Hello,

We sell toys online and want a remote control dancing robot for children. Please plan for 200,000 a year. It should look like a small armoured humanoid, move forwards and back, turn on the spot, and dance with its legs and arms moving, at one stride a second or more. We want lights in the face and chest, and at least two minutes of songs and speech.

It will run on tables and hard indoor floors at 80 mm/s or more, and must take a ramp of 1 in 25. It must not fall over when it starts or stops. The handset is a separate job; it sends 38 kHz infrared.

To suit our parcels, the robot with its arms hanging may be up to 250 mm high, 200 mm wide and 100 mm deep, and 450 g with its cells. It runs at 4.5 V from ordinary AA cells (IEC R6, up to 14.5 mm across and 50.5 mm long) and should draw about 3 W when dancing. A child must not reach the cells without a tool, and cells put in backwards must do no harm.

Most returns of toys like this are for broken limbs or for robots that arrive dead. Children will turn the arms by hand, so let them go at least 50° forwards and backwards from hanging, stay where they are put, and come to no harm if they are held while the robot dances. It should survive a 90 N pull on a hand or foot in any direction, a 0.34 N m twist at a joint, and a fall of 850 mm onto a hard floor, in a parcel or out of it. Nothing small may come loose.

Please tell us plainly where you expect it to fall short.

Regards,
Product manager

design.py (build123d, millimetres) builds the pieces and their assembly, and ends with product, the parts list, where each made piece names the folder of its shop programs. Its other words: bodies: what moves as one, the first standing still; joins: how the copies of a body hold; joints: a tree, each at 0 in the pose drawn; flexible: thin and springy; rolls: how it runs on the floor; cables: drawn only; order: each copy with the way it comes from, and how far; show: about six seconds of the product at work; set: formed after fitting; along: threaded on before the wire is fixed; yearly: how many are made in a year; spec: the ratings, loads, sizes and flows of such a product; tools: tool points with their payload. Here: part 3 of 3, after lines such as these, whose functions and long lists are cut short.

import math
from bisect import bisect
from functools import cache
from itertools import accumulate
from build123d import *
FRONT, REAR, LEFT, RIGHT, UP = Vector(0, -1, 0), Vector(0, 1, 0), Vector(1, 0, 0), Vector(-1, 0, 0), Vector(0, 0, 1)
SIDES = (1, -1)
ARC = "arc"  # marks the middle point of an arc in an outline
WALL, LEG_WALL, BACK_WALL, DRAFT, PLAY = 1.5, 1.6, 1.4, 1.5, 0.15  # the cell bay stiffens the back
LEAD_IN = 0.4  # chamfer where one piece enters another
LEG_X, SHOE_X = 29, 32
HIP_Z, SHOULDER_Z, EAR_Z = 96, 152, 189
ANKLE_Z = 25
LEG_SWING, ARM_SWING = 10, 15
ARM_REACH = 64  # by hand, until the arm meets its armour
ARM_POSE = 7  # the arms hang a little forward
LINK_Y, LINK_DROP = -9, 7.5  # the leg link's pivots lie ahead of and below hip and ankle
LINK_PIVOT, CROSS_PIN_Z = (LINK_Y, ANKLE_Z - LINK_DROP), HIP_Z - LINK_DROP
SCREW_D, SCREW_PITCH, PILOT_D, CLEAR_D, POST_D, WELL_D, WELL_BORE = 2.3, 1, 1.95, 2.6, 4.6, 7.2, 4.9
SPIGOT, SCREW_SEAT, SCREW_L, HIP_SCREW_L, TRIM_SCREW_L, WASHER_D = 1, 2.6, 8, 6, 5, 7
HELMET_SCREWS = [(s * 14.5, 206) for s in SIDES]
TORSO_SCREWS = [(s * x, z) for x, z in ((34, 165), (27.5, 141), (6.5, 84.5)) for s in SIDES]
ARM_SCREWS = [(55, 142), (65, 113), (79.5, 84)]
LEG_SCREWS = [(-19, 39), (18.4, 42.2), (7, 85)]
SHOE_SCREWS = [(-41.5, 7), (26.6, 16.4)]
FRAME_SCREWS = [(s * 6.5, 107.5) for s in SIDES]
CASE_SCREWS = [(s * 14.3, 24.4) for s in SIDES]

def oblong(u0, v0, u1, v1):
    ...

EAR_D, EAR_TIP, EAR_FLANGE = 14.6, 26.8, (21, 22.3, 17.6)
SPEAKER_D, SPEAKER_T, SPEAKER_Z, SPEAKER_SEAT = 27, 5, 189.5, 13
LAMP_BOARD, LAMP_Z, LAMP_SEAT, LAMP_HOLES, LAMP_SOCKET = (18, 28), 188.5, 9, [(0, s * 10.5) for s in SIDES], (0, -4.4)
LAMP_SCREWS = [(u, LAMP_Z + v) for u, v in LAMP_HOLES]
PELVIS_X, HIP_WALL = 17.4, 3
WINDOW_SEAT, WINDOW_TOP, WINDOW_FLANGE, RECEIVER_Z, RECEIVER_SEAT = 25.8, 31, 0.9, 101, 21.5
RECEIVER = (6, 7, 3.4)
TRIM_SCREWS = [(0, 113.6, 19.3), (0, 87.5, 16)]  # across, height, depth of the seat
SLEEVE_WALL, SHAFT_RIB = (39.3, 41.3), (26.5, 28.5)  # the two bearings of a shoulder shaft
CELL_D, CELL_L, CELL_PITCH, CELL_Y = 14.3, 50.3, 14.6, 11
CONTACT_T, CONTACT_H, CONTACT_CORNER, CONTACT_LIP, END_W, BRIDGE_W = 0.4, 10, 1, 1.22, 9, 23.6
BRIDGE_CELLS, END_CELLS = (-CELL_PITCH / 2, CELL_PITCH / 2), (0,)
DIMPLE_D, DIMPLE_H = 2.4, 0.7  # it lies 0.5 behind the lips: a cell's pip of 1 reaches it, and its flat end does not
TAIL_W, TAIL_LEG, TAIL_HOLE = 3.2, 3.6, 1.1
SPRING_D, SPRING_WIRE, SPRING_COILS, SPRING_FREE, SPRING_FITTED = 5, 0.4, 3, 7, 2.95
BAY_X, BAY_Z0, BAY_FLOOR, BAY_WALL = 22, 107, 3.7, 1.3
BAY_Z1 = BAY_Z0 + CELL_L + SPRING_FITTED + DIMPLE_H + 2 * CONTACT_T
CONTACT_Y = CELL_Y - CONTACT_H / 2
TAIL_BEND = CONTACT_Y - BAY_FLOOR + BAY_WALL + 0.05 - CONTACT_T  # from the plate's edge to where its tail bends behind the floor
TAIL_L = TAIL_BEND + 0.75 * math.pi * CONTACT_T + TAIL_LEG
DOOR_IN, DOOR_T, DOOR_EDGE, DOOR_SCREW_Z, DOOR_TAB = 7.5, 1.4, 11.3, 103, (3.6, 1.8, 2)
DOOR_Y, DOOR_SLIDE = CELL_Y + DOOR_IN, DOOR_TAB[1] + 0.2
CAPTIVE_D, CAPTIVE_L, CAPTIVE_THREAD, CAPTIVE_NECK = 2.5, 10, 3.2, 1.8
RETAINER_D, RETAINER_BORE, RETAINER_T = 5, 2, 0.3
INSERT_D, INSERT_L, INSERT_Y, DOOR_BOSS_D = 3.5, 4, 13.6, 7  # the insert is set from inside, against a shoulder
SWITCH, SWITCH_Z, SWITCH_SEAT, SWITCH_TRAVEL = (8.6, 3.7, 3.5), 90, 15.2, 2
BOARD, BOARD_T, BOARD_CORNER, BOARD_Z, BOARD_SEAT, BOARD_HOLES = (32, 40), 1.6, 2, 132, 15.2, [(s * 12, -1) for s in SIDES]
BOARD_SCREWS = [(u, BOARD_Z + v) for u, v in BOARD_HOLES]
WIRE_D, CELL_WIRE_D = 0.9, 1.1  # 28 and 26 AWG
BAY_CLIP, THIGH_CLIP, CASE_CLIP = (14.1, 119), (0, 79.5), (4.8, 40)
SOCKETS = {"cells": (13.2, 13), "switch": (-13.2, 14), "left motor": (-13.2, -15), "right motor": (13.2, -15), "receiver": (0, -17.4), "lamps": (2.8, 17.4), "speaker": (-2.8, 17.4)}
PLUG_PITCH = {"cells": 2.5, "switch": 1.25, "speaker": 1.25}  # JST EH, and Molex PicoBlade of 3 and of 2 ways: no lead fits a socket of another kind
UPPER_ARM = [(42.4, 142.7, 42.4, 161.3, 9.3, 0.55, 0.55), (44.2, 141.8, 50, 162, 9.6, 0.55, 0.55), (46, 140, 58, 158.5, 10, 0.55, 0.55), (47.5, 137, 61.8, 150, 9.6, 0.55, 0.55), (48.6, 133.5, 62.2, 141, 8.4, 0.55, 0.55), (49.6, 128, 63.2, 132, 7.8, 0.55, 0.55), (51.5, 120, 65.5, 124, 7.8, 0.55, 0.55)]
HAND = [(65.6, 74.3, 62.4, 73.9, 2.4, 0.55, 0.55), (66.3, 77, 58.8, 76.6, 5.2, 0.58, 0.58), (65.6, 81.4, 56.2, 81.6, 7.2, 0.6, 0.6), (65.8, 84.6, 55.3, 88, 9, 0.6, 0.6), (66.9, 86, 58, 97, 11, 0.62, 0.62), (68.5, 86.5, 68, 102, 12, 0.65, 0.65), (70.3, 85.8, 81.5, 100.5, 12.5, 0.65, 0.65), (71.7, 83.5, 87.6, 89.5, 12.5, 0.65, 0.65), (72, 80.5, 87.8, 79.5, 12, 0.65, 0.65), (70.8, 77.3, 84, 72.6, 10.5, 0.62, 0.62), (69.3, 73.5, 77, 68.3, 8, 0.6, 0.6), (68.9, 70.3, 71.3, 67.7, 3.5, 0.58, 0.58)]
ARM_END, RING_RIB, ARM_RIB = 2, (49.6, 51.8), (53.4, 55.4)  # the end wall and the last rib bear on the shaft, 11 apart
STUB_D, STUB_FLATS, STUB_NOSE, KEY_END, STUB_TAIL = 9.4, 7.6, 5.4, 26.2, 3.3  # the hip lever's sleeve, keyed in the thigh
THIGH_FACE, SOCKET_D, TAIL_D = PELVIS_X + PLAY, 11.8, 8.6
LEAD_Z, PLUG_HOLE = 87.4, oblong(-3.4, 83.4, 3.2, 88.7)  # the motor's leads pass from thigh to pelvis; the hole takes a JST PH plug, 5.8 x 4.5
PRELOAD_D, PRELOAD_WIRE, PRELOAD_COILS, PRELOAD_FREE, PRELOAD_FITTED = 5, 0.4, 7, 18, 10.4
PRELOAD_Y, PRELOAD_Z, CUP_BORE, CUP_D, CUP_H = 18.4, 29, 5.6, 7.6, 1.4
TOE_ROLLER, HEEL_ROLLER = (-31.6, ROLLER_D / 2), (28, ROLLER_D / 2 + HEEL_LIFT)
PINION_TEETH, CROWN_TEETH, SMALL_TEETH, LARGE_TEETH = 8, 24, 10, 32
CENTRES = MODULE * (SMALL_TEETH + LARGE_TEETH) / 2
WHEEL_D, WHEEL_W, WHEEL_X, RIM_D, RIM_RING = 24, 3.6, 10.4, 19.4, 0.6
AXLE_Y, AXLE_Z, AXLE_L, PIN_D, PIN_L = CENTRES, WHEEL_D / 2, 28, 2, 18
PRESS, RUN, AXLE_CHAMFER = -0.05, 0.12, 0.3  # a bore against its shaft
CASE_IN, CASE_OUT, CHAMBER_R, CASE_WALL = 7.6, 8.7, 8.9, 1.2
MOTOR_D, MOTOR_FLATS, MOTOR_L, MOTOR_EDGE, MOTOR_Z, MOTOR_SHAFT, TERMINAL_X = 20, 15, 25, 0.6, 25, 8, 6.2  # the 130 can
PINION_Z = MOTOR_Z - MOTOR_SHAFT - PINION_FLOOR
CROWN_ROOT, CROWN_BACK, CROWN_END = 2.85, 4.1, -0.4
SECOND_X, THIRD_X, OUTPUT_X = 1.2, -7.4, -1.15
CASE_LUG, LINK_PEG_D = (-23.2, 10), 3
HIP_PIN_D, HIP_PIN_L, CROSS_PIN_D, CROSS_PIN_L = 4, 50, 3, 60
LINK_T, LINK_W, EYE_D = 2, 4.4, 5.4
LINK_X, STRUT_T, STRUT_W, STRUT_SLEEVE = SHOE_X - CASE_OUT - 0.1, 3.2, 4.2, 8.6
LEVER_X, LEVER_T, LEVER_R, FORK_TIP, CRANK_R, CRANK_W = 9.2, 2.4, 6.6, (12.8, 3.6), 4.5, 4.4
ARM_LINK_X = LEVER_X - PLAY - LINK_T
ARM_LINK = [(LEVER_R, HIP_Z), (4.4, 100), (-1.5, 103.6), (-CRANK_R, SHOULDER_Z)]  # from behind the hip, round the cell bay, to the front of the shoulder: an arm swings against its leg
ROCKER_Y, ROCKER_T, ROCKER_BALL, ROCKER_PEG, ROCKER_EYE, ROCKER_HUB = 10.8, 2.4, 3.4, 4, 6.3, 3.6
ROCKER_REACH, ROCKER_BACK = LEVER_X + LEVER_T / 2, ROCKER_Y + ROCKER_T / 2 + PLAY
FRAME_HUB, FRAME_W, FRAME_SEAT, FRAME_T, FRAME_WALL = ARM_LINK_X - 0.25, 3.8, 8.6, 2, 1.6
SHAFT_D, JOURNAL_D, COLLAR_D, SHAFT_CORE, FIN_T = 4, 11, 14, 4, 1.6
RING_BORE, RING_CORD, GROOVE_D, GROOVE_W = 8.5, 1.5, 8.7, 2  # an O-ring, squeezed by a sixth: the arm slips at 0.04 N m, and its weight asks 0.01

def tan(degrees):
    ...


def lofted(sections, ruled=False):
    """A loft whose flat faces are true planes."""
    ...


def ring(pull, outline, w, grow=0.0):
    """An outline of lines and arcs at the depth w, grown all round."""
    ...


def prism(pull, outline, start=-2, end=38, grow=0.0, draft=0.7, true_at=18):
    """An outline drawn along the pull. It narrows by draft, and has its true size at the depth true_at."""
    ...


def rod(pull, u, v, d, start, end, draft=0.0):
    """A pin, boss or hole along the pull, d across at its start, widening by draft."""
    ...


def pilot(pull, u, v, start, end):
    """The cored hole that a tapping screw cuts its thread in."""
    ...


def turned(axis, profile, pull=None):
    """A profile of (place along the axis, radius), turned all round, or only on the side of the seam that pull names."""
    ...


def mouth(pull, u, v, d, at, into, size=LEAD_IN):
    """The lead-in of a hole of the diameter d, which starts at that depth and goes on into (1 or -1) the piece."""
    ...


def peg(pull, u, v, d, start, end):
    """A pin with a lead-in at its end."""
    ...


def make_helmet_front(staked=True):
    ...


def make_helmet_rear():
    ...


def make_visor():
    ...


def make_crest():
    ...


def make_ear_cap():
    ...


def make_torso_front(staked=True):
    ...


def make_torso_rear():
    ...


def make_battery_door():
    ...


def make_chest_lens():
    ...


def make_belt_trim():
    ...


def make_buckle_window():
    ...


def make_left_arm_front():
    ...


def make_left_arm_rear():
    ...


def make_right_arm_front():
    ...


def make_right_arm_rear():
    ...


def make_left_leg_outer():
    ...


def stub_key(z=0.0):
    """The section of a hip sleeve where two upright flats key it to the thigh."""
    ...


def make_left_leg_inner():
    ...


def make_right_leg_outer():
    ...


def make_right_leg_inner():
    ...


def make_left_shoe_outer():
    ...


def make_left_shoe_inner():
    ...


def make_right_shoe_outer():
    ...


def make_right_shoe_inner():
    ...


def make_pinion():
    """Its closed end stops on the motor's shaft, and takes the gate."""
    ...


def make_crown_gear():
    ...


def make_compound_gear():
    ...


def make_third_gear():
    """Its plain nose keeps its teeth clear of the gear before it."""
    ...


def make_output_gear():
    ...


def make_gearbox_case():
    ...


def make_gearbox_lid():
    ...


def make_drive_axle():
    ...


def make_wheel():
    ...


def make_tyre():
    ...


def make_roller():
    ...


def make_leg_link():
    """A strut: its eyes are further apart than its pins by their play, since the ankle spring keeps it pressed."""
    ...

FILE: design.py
def make_arm_link():
    way = [(y, z - HIP_Z) for y, z in ARM_LINK]
    eyes = [way[0], way[-1]]
    with BuildPart() as bar:
        with BuildSketch():
            with BuildLine():
                FilletPolyline(*way, radius=5)
            trace(line_width=LINK_W)
            with Locations(eyes):
                Circle(EYE_D / 2)
        extrude(amount=LINK_T)
        with Locations(eyes):
            Hole((LINK_PEG_D + 0.2) / 2)
    return bar.part

def make_hip_lever():
    """A sleeve that runs on the hip pin and carries the thigh. Its fork, peg and thrust ribs all lie behind the torso's seam, so that a leg slides in from the side."""
    face, key_end, nose = THIGH_FACE - LEVER_X, KEY_END - LEVER_X, LEG_X + STUB_TAIL - 0.1 - LEVER_X
    bore = (HIP_PIN_D + RUN) / 2
    (tip, tine), slot, root, thrust = FORK_TIP, (ROCKER_BALL + PLAY) / 2, STUB_D / 2 - 0.2, PELVIS_X - HIP_WALL - 0.25 - LEVER_X
    with BuildPart() as lever:
        with BuildSketch():
            Polygon((1.3, 0), (tip, 0), (tip, tine), (ROCKER_Y - 2, root), (1.3, root), align=None)
            Polygon((tip - 1.2, 0), (tip + 1, 0), (tip + 1, slot + 1.7), (tip - 0.8, slot - 0.1), align=None, mode=Mode.SUBTRACT)
            mirror(about=Plane.XZ)
            with Locations((ROCKER_Y + 2.3, 0)):
                SlotOverall(9, 2 * slot, mode=Mode.SUBTRACT)
        extrude(amount=LEVER_T)
        with BuildSketch(Plane.XZ.offset(2.6), Plane.XZ.offset(-2.6)):
            Polygon((3, 1), (8.4, 1), (8.4, thrust - 1), (7.4, thrust), (3, thrust), align=None)
        extrude(amount=0.7, both=True)
        add([rod(UP, 0, 0, STUB_D, face, 0, 0.7), prism(UP, stub_key(), face - 0.1, key_end - LEAD_IN, draft=0.7, true_at=face)])
        add(lofted([ring(UP, stub_key(), key_end - w, -(key_end - LEAD_IN - face) * tan(0.7) - LEAD_IN + w) for w in (LEAD_IN, 0)], ruled=True))
        add([rod(UP, 0, 0, STUB_NOSE, key_end, nose, -0.55), peg(UP, LEVER_R, 0, LINK_PEG_D, 1, -LINK_T - PLAY - 0.1)])
        add(rod(UP, 0, 0, 2 * bore - 0.02, HIP_PIN_L / 2 + 0.3 - LEVER_X, -1, 0.55) & prism(UP, oblong(-bore, -bore, bore, bore), draft=0), mode=Mode.SUBTRACT)  # four straight lands in the drafted bore guide the pin
        add([mouth(UP, 0, 0, 2 * bore, 0, 1, 0.6), pilot(UP, 0, 0, nose + 0.1, face)], mode=Mode.SUBTRACT)
    return lever.part


def frame_notch(u, v, d, start, end, draft=0.0):
    """A notch for a screw or its post, open to the frame's side."""
    r, s = d / 2, math.copysign(1, u)
    return prism(FRONT, [(u + 5 * s, v - r - 0.1), (u, v - r), (u - s * r, v, ARC), (u, v + r), (u + 5 * s, v + r + 0.1)], start, end, draft=draft, true_at=start)


def make_hip_frame():
    """Holds the hip pin, the cross pin and the rocker's peg to each other. Both pins are pressed in to the stop of a jig."""
    (x, z), front, back = FRAME_SCREWS[0], -FRAME_SEAT - SPIGOT, FRAME_T - FRAME_SEAT
    hubs = [(0, HIP_Z, HIP_PIN_D + PRESS / 2, FRAME_HUB), (LINK_Y, CROSS_PIN_Z, CROSS_PIN_D + PRESS, FRAME_W)]
    shoulder, r = ROCKER_Y - ROCKER_HUB - PLAY, ROCKER_EYE / 2 - 0.2
    web = [(LINK_Y, CROSS_PIN_Z - 1), (LINK_Y + 2, CROSS_PIN_Z - 1), (1.5, HIP_Z - r), (shoulder, HIP_Z - r), (shoulder, HIP_Z + r), (1, HIP_Z + r), (back - 0.2, z - 3), (LINK_Y, z - 3)]
    spine = oblong(front, CROSS_PIN_Z, front + FRAME_WALL, z)
    brace = [(LINK_Y + 0.5, CROSS_PIN_Z - 0.6), (0.5, HIP_Z - 0.6), (-0.5, HIP_Z + 0.6), (LINK_Y - 0.5, CROSS_PIN_Z + 0.6)]
    with BuildPart() as frame:
        for pull in (LEFT, RIGHT):
            add([prism(pull, outline, 0, w, draft=0.55, true_at=w) for outline, w in ((web, 1), (spine, FRAME_W - 0.2), (brace, FRAME_W - 0.2), (oblong(front, z - 3.6, back, z + 3.6), x + 2.8))])
            add([rod(pull, u, v, d + 2 * FRAME_WALL - 0.15, w, 0, 0.55) for u, v, d, w in hubs])
        add(peg(REAR, 0, HIP_Z, ROCKER_PEG, 1, ROCKER_BACK))
        for pull in (LEFT, RIGHT):  # each bore is drafted from its middle, and has its interference halfway out
            add([rod(pull, u, v, d - w * tan(0.55), 0, 10, 0.55) for u, v, d, w in hubs], mode=Mode.SUBTRACT)
            add([mouth(pull, u, v, d + 0.05, w, -1, 0.3) for u, v, d, w in hubs], mode=Mode.SUBTRACT)
        add([frame_notch(u, v, *notch) for u, v in FRAME_SCREWS for notch in ((CLEAR_D, 4, 12), (POST_D + 0.1, FRAME_SEAT, FRAME_SEAT + 1.5, -15))], mode=Mode.SUBTRACT)
    return frame.part


def make_rocker():
    reach, r = ROCKER_REACH, ROCKER_EYE / 2
    with BuildPart() as rocker:
        with BuildSketch():
            Polygon((reach, -0.85), (reach, 0.85), (0, r - 0.1), (-reach, 0.85), (-reach, -0.85), (0, 0.1 - r), align=None)
            Circle(r)
        extrude(amount=ROCKER_T / 2, both=True)
        add(rod(UP, 0, 0, ROCKER_EYE - 0.1, 0, -ROCKER_HUB, -0.55))
        with Locations((reach, 0), (-reach, 0)):
            Sphere(ROCKER_BALL / 2)
        Hole((ROCKER_PEG + PLAY) / 2)
    return rocker.part


def make_ankle_spring():
    return coil(PRELOAD_D, PRELOAD_WIRE, PRELOAD_FITTED)


def shaft_core():
    return rod(LEFT, 0, 0, SHAFT_CORE, SHAFT_RIB[0], 75, 0.55)


def make_shoulder_shaft():
    r, big, flange, arm = SHAFT_D / 2, JOURNAL_D / 2, COLLAR_D / 2, UPPER_ARM[0][0]
    collar = lambda x0, x1: [(x0 - 0.22, big), (x0 - 0.02, big + 0.2), (x0, flange), (x1, flange), (x1 + 0.02, big + 0.2), (x1 + 0.22, big)]
    seat, ring_x, end, cone = arm + ARM_END + 0.2, sum(RING_RIB) / 2, ARM_RIB[1] + 0.2, SHAFT_RIB[0] - 1.2
    groove = [(ring_x + s * (GROOVE_W / 2 + lean), d / 2) for s, lean, d in ((-1, 0.05, JOURNAL_D), (-1, 0, GROOVE_D), (1, 0, GROOVE_D), (1, 0.05, JOURNAL_D))]
    collars = [*collar(SLEEVE_WALL[0] - 1.7, SLEEVE_WALL[0] - 0.4), *collar(SLEEVE_WALL[1] + PLAY, arm - 0.14), *collar(seat, seat + 1.3)]
    profile = [(LEVER_X + 1, r), (cone - 1.4, r), (cone, big), *collars, *groove, (end - 0.5, big), (end, big - 1.2)]
    with BuildPart() as shaft:
        add(turned(Axis.X, profile))
        with BuildSketch(Plane.YZ.offset(LEVER_X)):
            with Locations((-CRANK_R / 2, 0)):
                SlotCenterToCenter(CRANK_R, CRANK_W)
        extrude(amount=LEVER_T)
        with BuildSketch(Plane.XZ):  # a fin stiffens the neck, which the cell bay keeps thin
            Polygon((LEVER_X + 1, -r), (cone + 0.5, 1 - big), (cone + 0.5, big - 1), (LEVER_X + 1, r), align=None)
        extrude(amount=FIN_T / 2, both=True)
        add(peg(LEFT, -CRANK_R, 0, LINK_PEG_D, LEVER_X + 1, ARM_LINK_X - 0.1))
        add(shaft_core(), mode=Mode.SUBTRACT)
    return shaft.part


# ---- Electrics


def contact(width, cells, bent):
    """A plate with a dimple for each of its cells. Under the first, a tail passes the bay's floor and is bent over behind it."""
    t, edge, tail_x = CONTACT_T, -CONTACT_H / 2, cells[0]
    with BuildPart() as plate:
        with BuildSketch():
            RectangleRounded(width, CONTACT_H, CONTACT_CORNER)
            with Locations((tail_x, edge)):
                Rectangle(TAIL_W, 2 * (TAIL_BEND if bent else TAIL_L - TAIL_LEG))
            fillet([v for v in vertices() if abs(abs(v.X - tail_x) - TAIL_W / 2) + abs(v.Y - edge) < 0.01], CONTACT_CORNER / 2)
        extrude(amount=t)
        for z, mode in ((t, Mode.ADD), (0, Mode.SUBTRACT)):
            with Locations([(x, 0, z) for x in cells]):
                Cone(DIMPLE_D / 2 + DIMPLE_H, DIMPLE_D / 2, DIMPLE_H, align=(Align.CENTER, Align.CENTER, Align.MIN), mode=mode)
        if bent:
            revolve(plate.faces().sort_by(Axis.Y)[0], Axis((0, edge - TAIL_BEND, 2 * t), RIGHT), 90)
        leg = Plane((tail_x, edge - TAIL_BEND - 2 * t, 2 * t), LEFT, REAR) if bent else Plane((tail_x, edge - TAIL_L + TAIL_LEG, 0))
        with BuildSketch(leg):
            Rectangle(TAIL_W, TAIL_LEG - TAIL_W / 2, align=(Align.CENTER, Align.MAX))
            with Locations((0, TAIL_W / 2 - TAIL_LEG)):
                Circle(TAIL_W / 2)
                Circle(TAIL_HOLE / 2, mode=Mode.SUBTRACT)
        extrude(amount=t)
    return plate.part


def make_bridge_contact(bent=True):
    return contact(BRIDGE_W, BRIDGE_CELLS, bent)


def make_end_contact(bent=True):
    return contact(END_W, END_CELLS, bent)


def coil(d, wire, length):
    with BuildPart() as spring:
        Cylinder(d / 2, length, align=(Align.CENTER, Align.CENTER, Align.MIN))
        Hole(d / 2 - wire)
    return spring.part


def make_cell_spring():
    return coil(SPRING_D, SPRING_WIRE, SPRING_FITTED)


def circuit_board(size, holes):
    with BuildPart() as board:
        with BuildSketch():
            RectangleRounded(*size, BOARD_CORNER)
            with Locations(holes):
                Circle(CLEAR_D / 2, mode=Mode.SUBTRACT)
        extrude(amount=BOARD_T)
    return board.part


def make_main_board():
    return circuit_board(BOARD, BOARD_HOLES)


def make_lamp_board():
    return circuit_board(LAMP_BOARD, LAMP_HOLES)


# ---- Bought parts


def make_motor():
    with BuildPart() as can:
        with BuildSketch():
            Circle(MOTOR_D / 2)
            Rectangle(MOTOR_FLATS, MOTOR_D + 1, mode=Mode.INTERSECT)
        extrude(amount=-MOTOR_L)
        fillet(can.edges().filter_by(Axis.Z, reverse=True), MOTOR_EDGE)
        add([rod(UP, 0, 0, 6, 0, 1.6), rod(UP, 0, 0, 10, -MOTOR_L - 2, -MOTOR_L)])
        with Locations([(s * TERMINAL_X, 0, -MOTOR_L - 1) for s in SIDES]):
            Box(0.4, 2, 2.4)  # terminals
        Hole(PIN_D / 2 + 0.03)
    return can.part


def make_motor_shaft():
    with BuildPart() as shaft:
        add(peg(UP, 0, 0, PIN_D, -MOTOR_L - 2, MOTOR_SHAFT))
    return shaft.part


def make_cell():
    with BuildPart() as cell:
        add(turned(Axis.Z, [(0, 6.75), (0.5, CELL_D / 2), (48.6, CELL_D / 2), (49.1, 6.75), (49.1, 2.55), (CELL_L, 2.55)]))
    return cell.part


def make_speaker():
    with BuildPart() as speaker:
        add(turned(Axis.Z, [(0, SPEAKER_D / 2), (1.8, SPEAKER_D / 2), (3, 7), (SPEAKER_T, 7)]))
    return speaker.part


def make_receiver():
    with BuildPart() as receiver:
        Box(*RECEIVER, align=(Align.CENTER, Align.CENTER, Align.MAX))
        Sphere(2.1)
        with Locations((0, -2.5, -RECEIVER[2] - 1.5)), GridLocations(2, 0, 3, 1):
            Box(0.5, 0.4, 3)
    return receiver.part


def make_switch():
    with BuildPart() as switch:
        Box(*SWITCH, align=(Align.CENTER, Align.CENTER, Align.MAX))
        Box(1.5 + SWITCH_TRAVEL, 1.6, 4, mode=Mode.SUBTRACT)
        with Locations((0, 0, -SWITCH[2] - 1.5)), GridLocations(2.5, 0, 3, 1):
            Box(0.6, 0.4, 3)
    return switch.part


def make_switch_slider():
    with BuildPart() as slider:
        with Locations((0, 0, -1.98)):
            Box(1.5, 1.5, 6, align=(Align.CENTER, Align.CENTER, Align.MIN))
    return slider.part


def cross_head_screw(profile):
    with BuildPart() as screw:
        add(turned(Axis.Z, profile))
        with Locations((0, 0, profile[-1][0])):
            Box(2.2, 0.5, 2, mode=Mode.SUBTRACT)
            Box(0.5, 2.2, 2, mode=Mode.SUBTRACT)
    return screw.part


def make_screw(length, washer=0.0):
    r = SCREW_D / 2
    head = [(0, washer / 2), (0.6, washer / 2), (0.6, 2.2)] if washer else [(0, 2.2)]
    return cross_head_screw([(-length, 0.25), (1.84 - length, r), (0, r), *head, (1.1, 2.2), (1.9, 1.45)])


def make_door_screw():
    r, neck, top = CAPTIVE_D / 2, CAPTIVE_NECK / 2, CAPTIVE_THREAD - CAPTIVE_L
    return cross_head_screw([(-CAPTIVE_L, r - 0.3), (0.3 - CAPTIVE_L, r), (top, r), (top, neck), (0, neck), (0, 2.5), (1.2, 2.5), (2.1, 1.6)])


def make_bush(d, bore, length):
    with BuildPart() as bush:
        Cylinder(d / 2, length, align=(Align.CENTER, Align.CENTER, Align.MAX))
        Hole(bore / 2)
    return bush.part


def make_pin(d, length):
    with BuildPart() as pin:
        Cylinder(d / 2, length, align=(Align.CENTER, Align.CENTER, Align.MIN))
        chamfer(pin.edges().filter_by(GeomType.CIRCLE), d / 10)
    return pin.part


def make_friction_ring():
    with BuildPart() as o_ring:
        Torus((RING_BORE + RING_CORD) / 2, RING_CORD / 2)
    return o_ring.part


def facing(origin, way, x_dir=None):
    """Puts a piece's origin at that point, with its Z along way."""
    return Location(Plane(origin, x_dir or ((0, 1, 0) if way.X else (1, 0, 0)), way))


if __name__ == "__main__":
    screw, hip_screw, trim_screw = make_screw(SCREW_L), make_screw(HIP_SCREW_L, WASHER_D), make_screw(TRIM_SCREW_L, WASHER_D)
    case, lid, motor, motor_shaft, pinion = make_gearbox_case(), make_gearbox_lid(), make_motor(), make_motor_shaft(), make_pinion()
    crown, compound, third, output, axle, pin = make_crown_gear(), make_compound_gear(), make_third_gear(), make_output_gear(), make_drive_axle(), make_pin(PIN_D, PIN_L)
    wheel, tyre, roller, ear = make_wheel(), make_tyre(), make_roller(), make_ear_cap()
    leg_link, arm_link, lever, shaft, o_ring = make_leg_link(), make_arm_link(), make_hip_lever(), make_shoulder_shaft(), make_friction_ring()
    cell, spring, ankle_spring, bridge, end = make_cell(), make_cell_spring(), make_ankle_spring(), make_bridge_contact(), make_end_contact()
    feet = [Pos(s * SHOE_X, 0, 0) for s in SIDES]
    arms = Pos(0, 0, SHOULDER_Z) * Rot(-ARM_POSE, 0, 0) * Pos(0, 0, -SHOULDER_Z)
    bay_ends = [Pos(0, CELL_Y, BAY_Z1) * Rot(0, 180, 0), Pos(0, CELL_Y, BAY_Z0)]
    minus_ends = [((-CELL_PITCH, CELL_Y, BAY_Z0 + CONTACT_T), UP), ((0, CELL_Y, BAY_Z1 - CONTACT_T), -UP), ((CELL_PITCH, CELL_Y, BAY_Z0 + CONTACT_T), UP)]
    assembly = Compound(children=[
        Location() * make_torso_front(),  # Torso front-1
        Location() * make_torso_rear(),  # Torso rear-1
        Location() * make_chest_lens(),  # Chest lens-1
        Location() * make_belt_trim(),  # Belt trim-1
        Location() * make_buckle_window(),  # Buckle window-1
        Location() * make_battery_door(),  # Battery door-1
        Location() * make_helmet_front(),  # Helmet front-1
        Location() * make_helmet_rear(),  # Helmet rear-1
        Location() * make_visor(),  # Visor-1
        Location() * make_crest(),  # Crest-1
        *[facing((s * EAR_FLANGE[0], 0, EAR_Z), LEFT * s) * ear for s in SIDES],  # Ear cap
        arms * make_left_arm_front(),  # Left arm front-1
        arms * make_left_arm_rear(),  # Left arm rear-1
        arms * make_right_arm_front(),  # Right arm front-1
        arms * make_right_arm_rear(),  # Right arm rear-1
        Pos(LEG_X, 0, 0) * make_left_leg_outer(),  # Left leg outer-1
        Pos(LEG_X, 0, 0) * make_left_leg_inner(),  # Left leg inner-1
        Pos(-LEG_X, 0, 0) * make_right_leg_outer(),  # Right leg outer-1
        Pos(-LEG_X, 0, 0) * make_right_leg_inner(),  # Right leg inner-1
        feet[0] * make_left_shoe_outer(),  # Left shoe outer-1
        feet[0] * make_left_shoe_inner(),  # Left shoe inner-1
        feet[1] * make_right_shoe_outer(),  # Right shoe outer-1
        feet[1] * make_right_shoe_inner(),  # Right shoe inner-1
        *[foot * case for foot in feet],  # Gearbox case
        *[foot * lid for foot in feet],  # Gearbox lid
        *[foot * facing((0, 0, MOTOR_Z), -UP) * motor for foot in feet],  # Motor
        *[foot * facing((0, 0, MOTOR_Z), -UP) * motor_shaft for foot in feet],  # Motor shaft
        *[foot * Pos(0, 0, PINION_Z) * pinion for foot in feet],  # Pinion
        *[foot * Pos(CROWN_BACK, 0, AXLE_Z) * Rot(0, -90, 0) * crown for foot in feet],  # Crown gear
        *[foot * Pos(SECOND_X, -CENTRES, AXLE_Z) * Rot(0, -90, 0) * compound for foot in feet],  # Compound gear
        *[foot * Pos(THIRD_X, 0, AXLE_Z) * Rot(0, 90, 0) * third for foot in feet],  # Third gear
        *[foot * Pos(OUTPUT_X, AXLE_Y, AXLE_Z) * Rot(0, -90, 0) * output for foot in feet],  # Output gear
        *[foot * facing((-PIN_L / 2, y, AXLE_Z), LEFT) * pin for foot in feet for y in (-CENTRES, 0)],  # Gear pin
        *[foot * facing((0, AXLE_Y, AXLE_Z), LEFT) * axle for foot in feet],  # Drive axle
        *[foot * facing((s * WHEEL_X, AXLE_Y, AXLE_Z), LEFT * s) * wheel for foot in feet for s in SIDES],  # Wheel
        *[foot * facing((s * WHEEL_X, AXLE_Y, AXLE_Z), LEFT * s) * tyre for foot in feet for s in SIDES],  # Tyre
        *[foot * facing((0, y, z), LEFT) * roller for foot in feet for y, z in (TOE_ROLLER, HEEL_ROLLER)],  # Roller
        *[foot * facing((-PIN_L / 2, y, z), LEFT) * pin for foot in feet for y, z in (TOE_ROLLER, HEEL_ROLLER)],  # Roller pin
        *[foot * Pos(0, PRELOAD_Y, PRELOAD_Z) * ankle_spring for foot in feet],  # Ankle spring
        *[Pos(0, 0, -PLAY / 2) * facing((s * LINK_X, *LINK_PIVOT), LEFT * s, (0, s, 0)) * leg_link for s in SIDES],  # Leg link
        Location() * make_hip_frame(),  # Hip frame-1
        facing((-HIP_PIN_L / 2, 0, HIP_Z), LEFT) * make_pin(HIP_PIN_D, HIP_PIN_L),  # Hip pin-1
        facing((-CROSS_PIN_L / 2, LINK_Y, CROSS_PIN_Z), LEFT) * make_pin(CROSS_PIN_D, CROSS_PIN_L),  # Cross pin-1
        *[facing((s * LEVER_X, 0, HIP_Z), LEFT * s) * lever for s in SIDES],  # Hip lever
        facing((0, ROCKER_Y, HIP_Z), REAR) * make_rocker(),  # Rocker-1
        *[facing((s * (ARM_LINK_X + LINK_T / 2) - LINK_T / 2, 0, HIP_Z), LEFT) * arm_link for s in SIDES],  # Arm link
        *[Pos(0, 0, SHOULDER_Z) * Rot(0, turn, 0) * shaft for turn in (0, 180)],  # Shoulder shaft
        *[facing((s * sum(RING_RIB) / 2, 0, SHOULDER_Z), LEFT) * o_ring for s in SIDES],  # Friction ring
        facing((0, -BOARD_SEAT, BOARD_Z), REAR, (-1, 0, 0)) * make_main_board(),  # Main board-1
        facing((0, BOARD_T - LAMP_SEAT, LAMP_Z), FRONT) * make_lamp_board(),  # Lamp board-1
        facing((0, SPEAKER_SEAT, SPEAKER_Z), FRONT) * make_speaker(),  # Speaker-1
        facing((0, -RECEIVER_SEAT, RECEIVER_Z), FRONT) * make_receiver(),  # Infrared receiver-1
        facing((0, SWITCH_SEAT, SWITCH_Z), REAR) * make_switch(),  # Power switch-1
        facing((-SWITCH_TRAVEL / 2, SWITCH_SEAT, SWITCH_Z), REAR) * make_switch_slider(),  # Switch slider-1
        *[place * Pos(CELL_PITCH / 2, 0, 0) * bridge for place in bay_ends],  # Bridge contact
        *[place * Pos(-CELL_PITCH, 0, 0) * end for place in bay_ends],  # End contact
        *[facing(at, way) * spring for at, way in minus_ends],  # Cell spring
        *[facing(at, way) * Pos(0, 0, SPRING_FITTED) * cell for at, way in minus_ends],  # Cell
        *[facing((x, SCREW_SEAT, z), REAR) * screw for x, z in TORSO_SCREWS],  # Torso screw
        *[facing((x, SCREW_SEAT, z), REAR) * screw for x, z in HELMET_SCREWS],  # Helmet screw
        *[arms * facing((s * x, SCREW_SEAT, z), REAR) * screw for s in SIDES for x, z in ARM_SCREWS],  # Arm screw
        *[facing((s * (LEG_X - SCREW_SEAT), y, z), RIGHT * s) * screw for s in SIDES for y, z in LEG_SCREWS],  # Leg screw
        *[facing((s * (SHOE_X - SCREW_SEAT), y, z), RIGHT * s) * screw for s in SIDES for y, z in SHOE_SCREWS],  # Shoe screw
        *[foot * facing((-SCREW_SEAT, y, z), RIGHT) * screw for foot in feet for y, z in CASE_SCREWS],  # Gearbox screw
        *[facing((x, FRAME_T - FRAME_SEAT + 0.03, z), REAR) * screw for x, z in FRAME_SCREWS],  # Frame screw
        *[facing((x, BOARD_T - BOARD_SEAT, z), REAR) * screw for x, z in BOARD_SCREWS],  # Board screw
        *[facing((x, BOARD_T - LAMP_SEAT, z), REAR) * screw for x, z in LAMP_SCREWS],  # Lamp board screw
        facing((0, DOOR_Y + DOOR_T, DOOR_SCREW_Z), REAR) * make_door_screw(),  # Door screw-1
        facing((0, DOOR_Y - 0.05, DOOR_SCREW_Z), REAR) * make_bush(RETAINER_D, RETAINER_BORE, RETAINER_T),  # Screw retainer-1
        facing((0, INSERT_Y, DOOR_SCREW_Z), REAR) * make_bush(INSERT_D, CAPTIVE_D, INSERT_L),  # Door insert-1
        *[facing((x, -seat, z), REAR) * trim_screw for x, z, seat in TRIM_SCREWS],  # Trim screw
        *[facing((s * (LEG_X + STUB_TAIL), 0, HIP_Z), LEFT * s) * hip_screw for s in SIDES],  # Hip screw
    ])


def own(name, side, each=1):
    """The copies of a piece that belong to the left (0) or the right (1) side."""
    return [f"{name}-{side * each + k + 1}" for k in range(each)]


def put(copies, way=None, travel=40, **more):
    return {"put": copies if isinstance(copies, list) else [copies], **({"from": list(way), "travel": travel} if way else {}), **more}


def hinge(name, on, at, axis=LEFT, **more):
    return {"name": name, "type": "hinge", "on": on, "moves": name, "at": list(at), "axis": list(axis), **more}


def limb(k, side):
    """Bodies, joints and order of assembly of one side."""
    s, Side = SIDES[k], side.title()
    x, outward, inward = s * SHOE_X, LEFT * s, RIGHT * s
    one = lambda name: own(name, k)[0]
    second, third = one("Compound gear"), one("Third gear")
    wheels, tyres = own("Wheel", k, 2), own("Tyre", k, 2)
    toe, heel = own("Roller", k, 2)
    swing, link_x = [-LEG_SWING, LEG_SWING], s * (ARM_LINK_X + LINK_T / 2)
    bodies = {
        f"{side} hip": [f"{Side} leg outer-1", f"{Side} leg inner-1", one("Hip lever"), one("Hip screw"), *own("Leg screw", k, 3)],
        f"{side} ankle": [f"{Side} shoe outer-1", f"{Side} shoe inner-1", one("Gearbox case"), one("Gearbox lid"), one("Motor"), one("Ankle spring"), *own("Roller pin", k, 2), *own("Gear pin", k, 2), *own("Gearbox screw", k, 2), *own("Shoe screw", k, 2)],
        f"{side} leg link": [one("Leg link")],
        f"{side} wheel": [one("Drive axle"), one("Output gear"), *wheels, *tyres],
        f"{side} third gear": [third],
        f"{side} second gear": [second],
        f"{side} crown gear": [one("Crown gear")],
        f"{side} rotor": [one("Motor shaft"), one("Pinion")],
        f"{side} toe roller": [toe],
        f"{side} heel roller": [heel],
        f"{side} arm link": [one("Arm link")],
        f"{side} shoulder": [one("Shoulder shaft"), one("Friction ring")],
        f"{side} arm": [f"{Side} arm front-1", f"{Side} arm rear-1", *own("Arm screw", k, 3)],
    }
    joints = [
        hinge(f"{side} hip", "torso", (s * PELVIS_X, 0, HIP_Z), range=swing, holds_by="load"),  # the pull of the feet on the floor swings the legs, and the geared wheels hold them
        hinge(f"{side} ankle", f"{side} hip", (x, 0, ANKLE_Z), range=swing),
        hinge(f"{side} leg link", "torso", (s * (LINK_X + STRUT_T), LINK_Y, CROSS_PIN_Z), range=swing),
        hinge(f"{side} wheel", f"{side} ankle", (x, AXLE_Y, AXLE_Z)),
        hinge(f"{side} third gear", f"{side} ankle", (x + THIRD_X + 2, 0, AXLE_Z)),
        hinge(f"{side} second gear", f"{side} ankle", (x + SECOND_X - 2, -CENTRES, AXLE_Z)),
        hinge(f"{side} crown gear", f"{side} ankle", (x, 0, AXLE_Z)),
        hinge(f"{side} rotor", f"{side} ankle", (x, 0, MOTOR_Z), UP),
        hinge(f"{side} toe roller", f"{side} ankle", (x, *TOE_ROLLER)),
        hinge(f"{side} heel roller", f"{side} ankle", (x, *HEEL_ROLLER)),
        hinge(f"{side} arm link", f"{side} hip", (link_x, LEVER_R, HIP_Z), range=[-LEG_SWING - 1, LEG_SWING + 1]),
        hinge(f"{side} shoulder", "torso", (s * SLEEVE_WALL[1], 0, SHOULDER_Z), range=[-ARM_SWING - 1, ARM_SWING + 1]),
        hinge(f"{side} arm", f"{side} shoulder", (s * (UPPER_ARM[0][0] + 1), 0, SHOULDER_Z), range=[ARM_POSE - ARM_REACH, ARM_POSE + ARM_REACH], holds_by=[one("Friction ring"), f"{Side} arm front-1"]),
    ]
    loops = [
        {"between": [f"{side} leg link", f"{side} ankle"], "at": [s * (LINK_X - LINK_T / 2), *LINK_PIVOT], "axis": [1, 0, 0]},
        {"between": [f"{side} arm link", f"{side} shoulder"], "at": [link_x, -CRANK_R, SHOULDER_Z], "axis": [1, 0, 0]},
        {"between": [f"{side} hip", "rocker"], "type": "slot", "at": [s * ROCKER_REACH, ROCKER_Y, HIP_Z], "axis": [1, 0, 0], "along": [-s * ROCKER_Y / ROCKER_REACH, 1, 0]},  # the ball draws inward and backward in its fork
    ]
    stage = -LARGE_TEETH / SMALL_TEETH
    couples = [
        {"follows": f"{side} third gear", "drive": f"{side} wheel", "ratio": stage, "between": [third, one("Output gear")]},
        {"follows": f"{side} second gear", "drive": f"{side} third gear", "ratio": stage, "between": [second, third]},
        {"follows": f"{side} crown gear", "drive": f"{side} second gear", "ratio": stage, "between": [one("Crown gear"), second]},
        {"follows": f"{side} rotor", "drive": f"{side} crown gear", "ratio": -CROWN_TEETH / PINION_TEETH, "between": [one("Pinion"), one("Crown gear")]},
    ]
    order = [
        {"group": f"{side} motor", "steps": [put([one("Motor"), one("Motor shaft")]), put(one("Pinion"), -UP, 10)]},
        {"group": f"{side} axle", "steps": [put(one("Drive axle")), put(one("Output gear"), RIGHT, 20)]},
        *({"group": w.lower(), "steps": [put(w), put(t, LEFT * way, 8)]} for w, t, way in zip(wheels, tyres, SIDES)),  # the tyre is moulded onto its wheel, and only shown coming from the side
        {"group": f"{side} gearbox", "steps": [
            put(one("Gearbox case")), put(own("Gear pin", k, 2), RIGHT, 25), put(one("Crown gear"), RIGHT, 20), put(f"@{side} motor", RIGHT, 25), put(second, RIGHT, 15), put(f"@{side} axle", RIGHT, 30),
            put(third, RIGHT, 20), put(one("Gearbox lid"), RIGHT, 25), put(own("Gearbox screw", k, 2), RIGHT, 20), *(put(f"@{w.lower()}", LEFT * way, 10) for w, way in zip(wheels, SIDES))]},
        {"group": f"{side} foot", "steps": [
            put(f"{Side} shoe outer-1"), put(f"@{side} gearbox", inward), put(one("Leg link"), inward, 15), put(own("Roller pin", k, 2), inward, 25), put([toe, heel], inward, 20),
            put(f"{Side} shoe inner-1", inward, 30), put(own("Shoe screw", k, 2), inward, 30)]},
        {"group": f"{side} thigh", "steps": [put(f"{Side} leg inner-1"), put(one("Hip lever"), inward, 20), put(one("Hip screw"), outward, 12)]},
        {"group": f"{side} leg", "steps": [  # the spring is squeezed into its seats while the leg lies open, and the motor's plug is passed through the thigh
            put(f"{Side} leg outer-1"), put(f"@{side} foot", inward), put(one("Ankle spring"), inward, 25), put(f"@{side} thigh", inward), put(own("Leg screw", k, 3), inward, 30)]},
        {"group": f"{side} arm", "steps": [put(one("Shoulder shaft")), put(one("Friction ring"), outward, 10), put(f"{Side} arm front-1", -ARM_SEAM, 25), put(f"{Side} arm rear-1", ARM_SEAM, 25), put(own("Arm screw", k, 3), ARM_SEAM, 25)]},
    ]
    joins = [[one("Pinion"), one("Motor shaft"), "press"], [one("Output gear"), one("Drive axle"), "press"], *([w, one("Drive axle"), "press"] for w in wheels), *([t, w, "stake"] for t, w in zip(tyres, wheels))]  # moulded on: a tyre's plugs fill the rim's slots, and its band holds them like the heads of stakes
    stops = [{"joint": f"{side} hip", "at": end, "between": [f"{Side} leg inner-1", "Cross pin-1"]} for end in swing]
    springs = [{"copy": one("Ankle spring"), "from": [f"{side} ankle", [x, PRELOAD_Y, PRELOAD_Z]], "to": [f"{side} hip", [x, PRELOAD_Y, PRELOAD_Z + PRELOAD_FITTED]]}]
    drives = [{"joint": f"{side} wheel", "by": [one("Motor"), one("Motor shaft")], "rated": 0.05, "peak": 0.09, "speed": 520, "brake": False}]  # the peak is what the limit of 0.5 A gives; the tyres slip at 0.018
    return dict(bodies=bodies, joints=joints, loops=loops, couples=couples, order=order, joins=joins, stops=stops, springs=springs, drives=drives)


def lead(colour, *way, d=WIRE_D):
    """A stranded wire through points on the torso, or on the body that is named before them."""
    stops = [(p[0], Vector(p[1:])) if isinstance(p[0], str) else ("torso", Vector(p)) for p in way]
    legs = [(b - a).normalized() for (_, a), (_, b) in zip(stops, stops[1:])]
    ways = [(a + b).normalized() for a, b in zip(legs[:1] + legs, legs + legs[-1:])]
    return {"d": d, "finish": f"{colour} plastic", "through": [[body, list(p), list(w)] for (body, p), w in zip(stops, ways)]}


def plug(socket, across=0.0, up=0.0, come=-1):
    """A wire's last points: it comes from below (-1) or above (1), bends over, and enters its socket on the main board."""
    x, y, z = -SOCKETS[socket][0] + across, BOARD_T - BOARD_SEAT, BOARD_Z + SOCKETS[socket][1] + up
    return [(x, y + 10.6, z + come * 5), (x, y + 9.4, z + come * 1.7), (x, y + 5.5, z), (x, y, z)]

def motor_lead(side, s, pole):
    """From a motor's terminal down through the gearbox's clip, in a loop beside the ankle's axis, and up through the thigh's clip and the pelvis."""
    foot, leg, tag, top, apart = f"{side} ankle", f"{side} hip", SHOE_X + pole * TERMINAL_X, MOTOR_Z + MOTOR_L + 2, pole * WIRE_D / 2
    x, y, z = SHOE_X - CASE_OUT - 1, CASE_CLIP[0] + apart, CASE_CLIP[1]
    over = [(tag - 1.4, 0.6, top + 3), (SHOE_X - 1, 3, top + 4.6), (x + 1.4, y - 0.4, top + 3)] if pole > 0 else [(tag - 0.5, 0.6, top + 2.4), (tag - 1.8, y / 2, top + 3.3), (x + 0.5, y - 0.6, top + 2.4)]
    on_foot = [(tag, 0, top), *over, (x, y, top - 1), (x, y, z + 3), (x, y, z - 3.5), (x - 0.9, y, z - 5.7), (x - 3.1, y, z - 6.6), (x - 5.3, y, z - 5.7), (x - 6.2, y, z - 3.5)]
    on_leg = [(21, apart + 1, 68), (21.7, apart, THIGH_CLIP[1] - 2.5), (21.7, apart, THIGH_CLIP[1] + 3), (20.7, apart - 0.5, LEAD_Z - 1.5)]
    on_torso = [(PELVIS_X - 0.5, apart - 1.1, LEAD_Z), (13.6 + apart / 2, apart - 1.9, LEAD_Z + 0.3), (11.8 + apart, -5, 90), (12.4 + apart, -7.2, 95.5), (13 + apart, -5, 105)]
    way = [*((body, s * p[0], *p[1:]) for body, points in ((foot, on_foot), (leg, on_leg), ("torso", on_torso)) for p in points)]
    return lead("red" if pole > 0 else "black", *way, *plug(f"{side} motor", s * apart, pole))


def service_loop(socket, s, pole, d):
    """From its clip on the bay's floor, a lead lies in a loop beside the board: the back can stand 70 off while it is plugged in."""
    x, z, y = BAY_CLIP[0] + pole * d / 2, BAY_CLIP[1], BAY_FLOOR - BAY_WALL - 0.8
    out = 20.4 + pole * d / 2
    way = [(x, y, z - 2.5), (x, y, z + 3), (x + 2.5, y - 0.3, z + 11), (out, 0.8, 138), (out, -0.3, 141.2), (out, -2.9, 142.3), (out, -5.5, 141.2), (out, -6.6, 138), (out, -6.6, 127), (out - 1, -6.2, 123.8 - pole * 0.4), (out - 3.2, -4.9, 122.6 - pole * 0.4), (x + 0.6, -3.6, 123.8 - pole * 0.4), (x - 0.5, -3, 127.5)]
    return [*((s * u, v, w) for u, v, w in way), *plug(socket, s * pole * d / 2, pole * PLUG_PITCH[socket] / 2)]


def harness():
    tail_y, tail_z = CONTACT_Y - TAIL_BEND - 2 * CONTACT_T - 0.3, 2 * CONTACT_T + TAIL_LEG - TAIL_W / 2
    lamp_y, lamp_z = BOARD_T - LAMP_SEAT, LAMP_Z + LAMP_SOCKET[1]
    pin_y, floor = SWITCH_SEAT - SWITCH[2] - 2.4, BAY_FLOOR - BAY_WALL - 0.8
    wires = [motor_lead(side, s, pole) for side, s in zip(("left", "right"), SIDES) for pole in SIDES]
    across = [(7.5, 1.2, BAY_Z1 - tail_z), (4.4, 1.4, 157.4), (3.4, floor, 154), (3.4, floor, 119), (2, floor, 114.6), (-2, floor, 113), (-9.5, floor, 112.6), (-12.4, floor, 113.6)]
    wires.append(lead("red", (CELL_PITCH, tail_y, BAY_Z1 - tail_z), *across, *service_loop("cells", -1, -1, CELL_WIRE_D), d=CELL_WIRE_D))
    wires.append(lead("black", (-CELL_PITCH, tail_y, BAY_Z0 + tail_z), *service_loop("cells", -1, 1, CELL_WIRE_D), d=CELL_WIRE_D))
    for s in SIDES:
        pin, x, z = 1.25 + s * 1.25, 5.2 + s * 0.5, SWITCH_Z - 0.4 - s * 0.5
        behind_rocker = [(pin, pin_y, z), (x - 1, pin_y, z), (x + 1.6, 11.2, 90.6), (x + 1.6, 13.4, 93.5), (x, 13.6, 99), (x, 12.4, 102.6), (x, 9, 104), (x, 4.6, 104.2), (x, 2.2, 105.1), (x + 0.4, floor - 0.2, 108), (x + 3, floor, 111.3 - s * 0.5), (11.6 + s * 0.4, floor, 113 - s * 0.5)]
        wires.append(lead("red", *behind_rocker, *service_loop("switch", 1, s, WIRE_D)))
        wires.append(lead("yellow" if s > 0 else "black", (s * 0.75, lamp_y, lamp_z), (s * 0.75, -2.8, lamp_z), (s * 0.75, 0.6, lamp_z - 4), (s * 0.75 - 2, -1.5, 166), *plug("lamps", s * 0.75, come=1)))
        wires.append(lead("blue", (s * 1.5, SPEAKER_SEAT - 2.7, 179.5), (s * 1.5, 7, 179), (1 + s, 3, 175), (2 + s, 0.5, 166), (2.6 + s, -1.8, 160), *plug("speaker", s * PLUG_PITCH["speaker"] / 2, come=1)))
    for k, colour in zip((-1, 0, 1), ("red", "black", "white")):
        x = 1.5 * k
        wires.append(lead(colour, (2 * k, -15.6, RECEIVER_Z - 2.5), (2 * k, -13.2, RECEIVER_Z - 1.5), (x, -12, 103), (x, -11.6, 108.5), (x, -9.6, 111.7), (x, -5.6, 112), (x, -1.8, 112.2), (x, 0, 114.8), (x, -1.6, 117.4), (x, -4.4, 117.1), (x, -6.2, 115.4), *plug("receiver", x)[2:]))
    return wires


def moulded(names, material="ABS", finish="white plastic", **more):
    return {name: {"folder": name.lower().replace(" ", "_"), "material": material, "finish": finish, **more} for name in names}


def claw(s):
    """The tip of a claw, as the arm hangs."""
    x, z = HAND[-1][:2]
    return list(Vector(s * x, 0, SHOULDER_Z) + ARM_SEAM.cross(LEFT) * (SHOULDER_Z - z))


def washer_screw(length, grams):
    return {"bought": f"washer-head tapping screw {SCREW_D} x {length}", "material": "steel", "finish": "zinc steel", "grams": grams, "threads": [{"male": True, "d": SCREW_D, "pitch": -SCREW_PITCH, "from": [0, 0, 0], "to": [0, 0, -length]}]}


def left_and_right(*names):
    return [f"{side} {name}" for side in ("Left", "Right") for name in names]


ARM_SEAM = Vector(0, math.cos(math.radians(ARM_POSE)), -math.sin(math.radians(ARM_POSE)))
LIMBS = [limb(0, "left"), limb(1, "right")]
BLACK, RED, LENS_RED, ACETAL = "black plastic", "#c8141e plastic", "#dc1418 translucent plastic", "acetal (POM)"
MOTOR = "brushed DC motor 130, 4.5 V 0.5 A, 10000 rpm, with knurled shaft 2 x 8 and 100 nF suppression capacitor"  # knurl and capacitor are not drawn
SLIDE_SWITCH = "slide switch SS12D00, 50 V 0.5 A"

product = {
    "name": "Remote control dancing toy robot",
    "yearly": 200000,
    "pieces": {
        **moulded(["Torso front", "Helmet front"], set=True),
        **moulded(["Torso rear", "Battery door", "Helmet rear", *left_and_right("arm front", "arm rear")]),
        **moulded(left_and_right("leg outer", "leg inner"), "PC-ABS"),  # tougher than ABS, for falls onto the soles
        **moulded(left_and_right("shoe outer", "shoe inner"), "PC-ABS", BLACK),
        **moulded(["Visor", "Crest", "Chest lens"], "PC", LENS_RED),
        **moulded(["Belt trim", "Ear cap"], finish=RED),
        **moulded(["Buckle window"], "PC", BLACK),
        **moulded(["Gearbox case", "Gearbox lid"], ACETAL, BLACK),
        **moulded(["Pinion", "Crown gear", "Compound gear", "Third gear", "Output gear", "Wheel", "Roller", "Leg link", "Arm link", "Hip lever", "Hip frame", "Rocker", "Shoulder shaft"], ACETAL),
        **moulded(["Tyre"], "TPE", "black rubber"),
        "Drive axle": {"folder": "drive_axle", "material": "cold-heading steel C10C", "finish": "nickel"},
        "Bridge contact": {"folder": "bridge_contact", "material": "steel DC01", "finish": "nickel", "set": True},  # the plates are stiff, and their bent-over tails hold them; the coil springs press the cells
        "End contact": {"folder": "end_contact", "material": "steel DC01", "finish": "nickel", "set": True},
        "Cell spring": {"folder": "cell_spring", "material": "spring steel", "finish": "nickel"},
        "Ankle spring": {"folder": "ankle_spring", "material": "spring steel", "finish": "nickel"},
        "Main board": {"folder": "main_board", "material": "FR4", "finish": "green"},
        "Lamp board": {"folder": "lamp_board", "material": "FR4", "finish": "green"},
        "Motor": {"bought": MOTOR, "material": "steel", "finish": "zinc steel", "grams": 16},
        "Motor shaft": {"bought": MOTOR, "material": "steel", "finish": "steel", "grams": 0.9},
        "Power switch": {"bought": SLIDE_SWITCH, "material": "steel", "finish": "zinc steel", "grams": 0.3},
        "Switch slider": {"bought": SLIDE_SWITCH, "material": ACETAL, "finish": BLACK, "grams": 0.05},
        "Speaker": {"bought": "speaker 27 mm, 8 ohm 0.5 W", "material": "steel", "finish": "zinc steel", "grams": 5},
        "Infrared receiver": {"bought": "infrared receiver 38 kHz, 2.7 to 5.5 V", "material": "PC", "finish": BLACK, "grams": 0.4},
        "Cell": {"bought": "CELL AA", "grams": 23},
        "Friction ring": {"bought": "ORING 8.5x1.5"},
        "Gear pin": {"bought": "ISO2338 2x18"},
        "Roller pin": {"bought": "ISO2338 2x18"},
        "Cross pin": {"bought": "steel shaft 3 x 60, knurled in its middle", "material": "steel", "finish": "steel", "grams": 3.3},  # the knurl is not drawn
        "Hip pin": {"bought": "ISO2338 4x50"},
        **{f"{name} screw": {"bought": "TAPPING 2.3x8"} for name in ("Torso", "Helmet", "Arm", "Leg", "Shoe", "Gearbox", "Frame", "Board", "Lamp board")},
        "Door screw": {"bought": "captive pan head screw M2.5 x 10, necked", "material": "steel", "finish": "zinc steel", "grams": 0.5, "threads": [{"male": True, "d": CAPTIVE_D, "pitch": 0.45, "from": [0, 0, CAPTIVE_THREAD - CAPTIVE_L], "to": [0, 0, -CAPTIVE_L]}]},
        "Screw retainer": {"bought": "push-on retainer for captive screws M2.5, toothed", "material": "spring steel", "finish": "zinc steel", "grams": 0.04, "flexible": True},  # its teeth are drawn as a plain bore
        "Door insert": {"bought": "INSERT M2.5x4"},
        "Trim screw": washer_screw(TRIM_SCREW_L, 0.42),
        "Hip screw": washer_screw(HIP_SCREW_L, 0.45),
    },
    "bodies": {"torso": ["Torso front-1", "Torso rear-1"], **LIMBS[0]["bodies"], **LIMBS[1]["bodies"], "rocker": ["Rocker-1"], "power": ["Switch slider-1"]},
    "joints": [
        *LIMBS[0]["joints"],
        *LIMBS[1]["joints"],
        hinge("rocker", "torso", (0, ROCKER_Y, HIP_Z), REAR, range=[-LEG_SWING - 1, LEG_SWING + 1]),
        {"name": "power", "type": "slide", "on": "torso", "moves": "power", "at": [0, SWITCH_SEAT, SWITCH_Z], "axis": [1, 0, 0], "range": [0, SWITCH_TRAVEL]},
    ],
    **{key: LIMBS[0][key] + LIMBS[1][key] for key in ("loops", "couples", "stops", "springs", "drives")},
    "joins": [
        *LIMBS[0]["joins"],
        *LIMBS[1]["joins"],
        ["Helmet front-1", "Visor-1", "stake"],
        ["Torso front-1", "Chest lens-1", "stake"],
        ["Hip pin-1", "Hip frame-1", "press"],
        ["Cross pin-1", "Hip frame-1", "press"],
        ["Door insert-1", "Torso rear-1", "press"],
        ["Speaker-1", "Helmet rear-1", "glue"],
        ["Infrared receiver-1", "Torso front-1", "glue"],
        ["Power switch-1", "Torso rear-1", "glue"],
        *([f"Cell spring-{k + 1}", plate, "solder"] for k, plate in enumerate(("End contact-2", "Bridge contact-1", "Bridge contact-2"))),
    ],
    "rolls": {"along": [0, -1, 0], "wheels": [["left wheel", "Tyre-1"], ["right wheel", "Tyre-4"], ["left toe roller", "Roller-1"], ["right toe roller", "Roller-3"], ["left heel roller", "Roller-2"], ["right heel roller", "Roller-4"]]},
    # One rail: three AA cells, 4.5 V, 0.7 A dancing and 1.7 A at most, through a resettable fuse of 1.5 A against short circuits
    # and two transistors that also block reversed cells. The slide switch works their gates, and stops everything. Each motor:
    # a bridge of four transistors on a shunt, two wires up its leg. The controller holds a motor to 0.5 A, so that a stalled one
    # takes 1.1 W, and switches it off after a second; a resettable fuse that holds 0.35 A and opens at 0.7 A backs that up.
    # Speaker: a voice chip with 170 s of songs and speech, a transistor and 11 ohm in series (0.48 W at most), two wires through
    # the neck. Head lamps: a transistor, two wires through the neck. Receiver: an input of the controller, three wires.
    # The handset is a controller in a housing of its own, and is left out.
    "cables": harness(),
    "order": [
        *LIMBS[0]["order"],
        *LIMBS[1]["order"],
        {"group": "hips", "steps": [put("Hip frame-1"), put("Hip pin-1", LEFT), put("Cross pin-1", LEFT)]},
        {"group": "back of head", "steps": [put("Helmet rear-1"), put("Speaker-1", FRONT, 20)]},
        {"group": "head", "steps": [put("Helmet front-1"), put("Visor-1", REAR), put("Lamp board-1", REAR, 15), put(own("Lamp board screw", 0, 2), REAR, 20), put("Crest-1", REAR), put(own("Ear cap", 0, 2), REAR, 15), put("@back of head", REAR), put(own("Helmet screw", 0, 2), REAR)]},
        {"group": "belt", "steps": [put("Belt trim-1"), put("Buckle window-1", REAR)]},
        *({"group": f"contact {k + 1}", "steps": [put(plate), put(f"Cell spring-{k + 1}", way, 8)]} for k, (plate, way) in enumerate((("End contact-2", UP), ("Bridge contact-1", -UP), ("Bridge contact-2", UP)))),
        {"group": "back", "steps": [put("Torso rear-1"), put("End contact-1", REAR, 25), *(put(f"@contact {k}", REAR, 25) for k in (1, 2, 3)), put(["Power switch-1", "Switch slider-1"], FRONT, 30), put("Door insert-1", FRONT, 20)]},
        put("Torso front-1"),
        put("Chest lens-1", REAR),
        put("@belt", FRONT),
        put(own("Trim screw", 0, 2), REAR, 30),
        put("Infrared receiver-1", REAR, 30),
        put("Main board-1", REAR, 20),
        put(own("Board screw", 0, 2), REAR, 25),
        put("@hips", REAR),
        put(own("Frame screw", 0, 2), REAR, 25),
        put("@left leg", LEFT),  # along both pins, until the thigh meets the pelvis
        put("@right leg", RIGHT),
        put("@left arm", REAR, 50),
        put("@right arm", REAR, 50),
        *(put(f"Arm link-{k + 1}", path=[[-s * (LINK_T + 0.3), 0, 0], [0, 30, 0]]) for k, s in enumerate(SIDES)),
        put("Rocker-1", REAR, 20),  # its balls enter both forks in plain view
        put("@head", REAR, 45),
        put("@back", REAR),
        put(own("Torso screw", 0, 6), REAR, 30),
        *(put(f"Cell-{k}", REAR, 25) for k in (1, 2, 3)),
        put("Screw retainer-1", REAR, 10),
        put("Battery door-1", path=[[0, 0, -DOOR_SLIDE], [0, 15, 0]]),
        put("Door screw-1", REAR, 12),  # the retainer's teeth close behind its thread, and keep it in the door
    ],
    "show": [
        {"light": True, "seconds": 0.3},
        {"move": {"roll": 30, "left hip": -LEG_SWING}, "seconds": 0.7},
        {"move": {"roll": 60, "left hip": LEG_SWING}, "seconds": 0.9},
        {"move": {"roll": 90, "left hip": -LEG_SWING}, "seconds": 0.9},
        {"move": {"roll": 110, "left hip": 0}, "seconds": 0.6},
        {"move": {"roll": 60, "left hip": LEG_SWING}, "seconds": 0.9},
        {"move": {"roll": 20, "left hip": -LEG_SWING}, "seconds": 0.9},
        {"move": {"roll": 0, "left hip": 0}, "seconds": 0.6},
        {"move": {"left arm": -45, "right arm": -45}, "seconds": 0.8},
    ],
    "tools": [{"on": f"{side} arm front-1", "at": claw(s), "payload_kg": 0} for side, s in zip(("Left", "Right"), SIDES)],  # the claws are rigid, and carry nothing
    "spec": {
        "size": [176, 85, 220], "grams": 410, "volts": 4.5, "watts": 3, "use": "toy", "drop_mm": 850,
        "loads": [{"on": "Left arm front-1", "newtons": 90, "way": list(ARM_SEAM.cross(LEFT)), "at": claw(1)}, {"joint": "left hip", "newton_metres": 0.34}],
    },
}
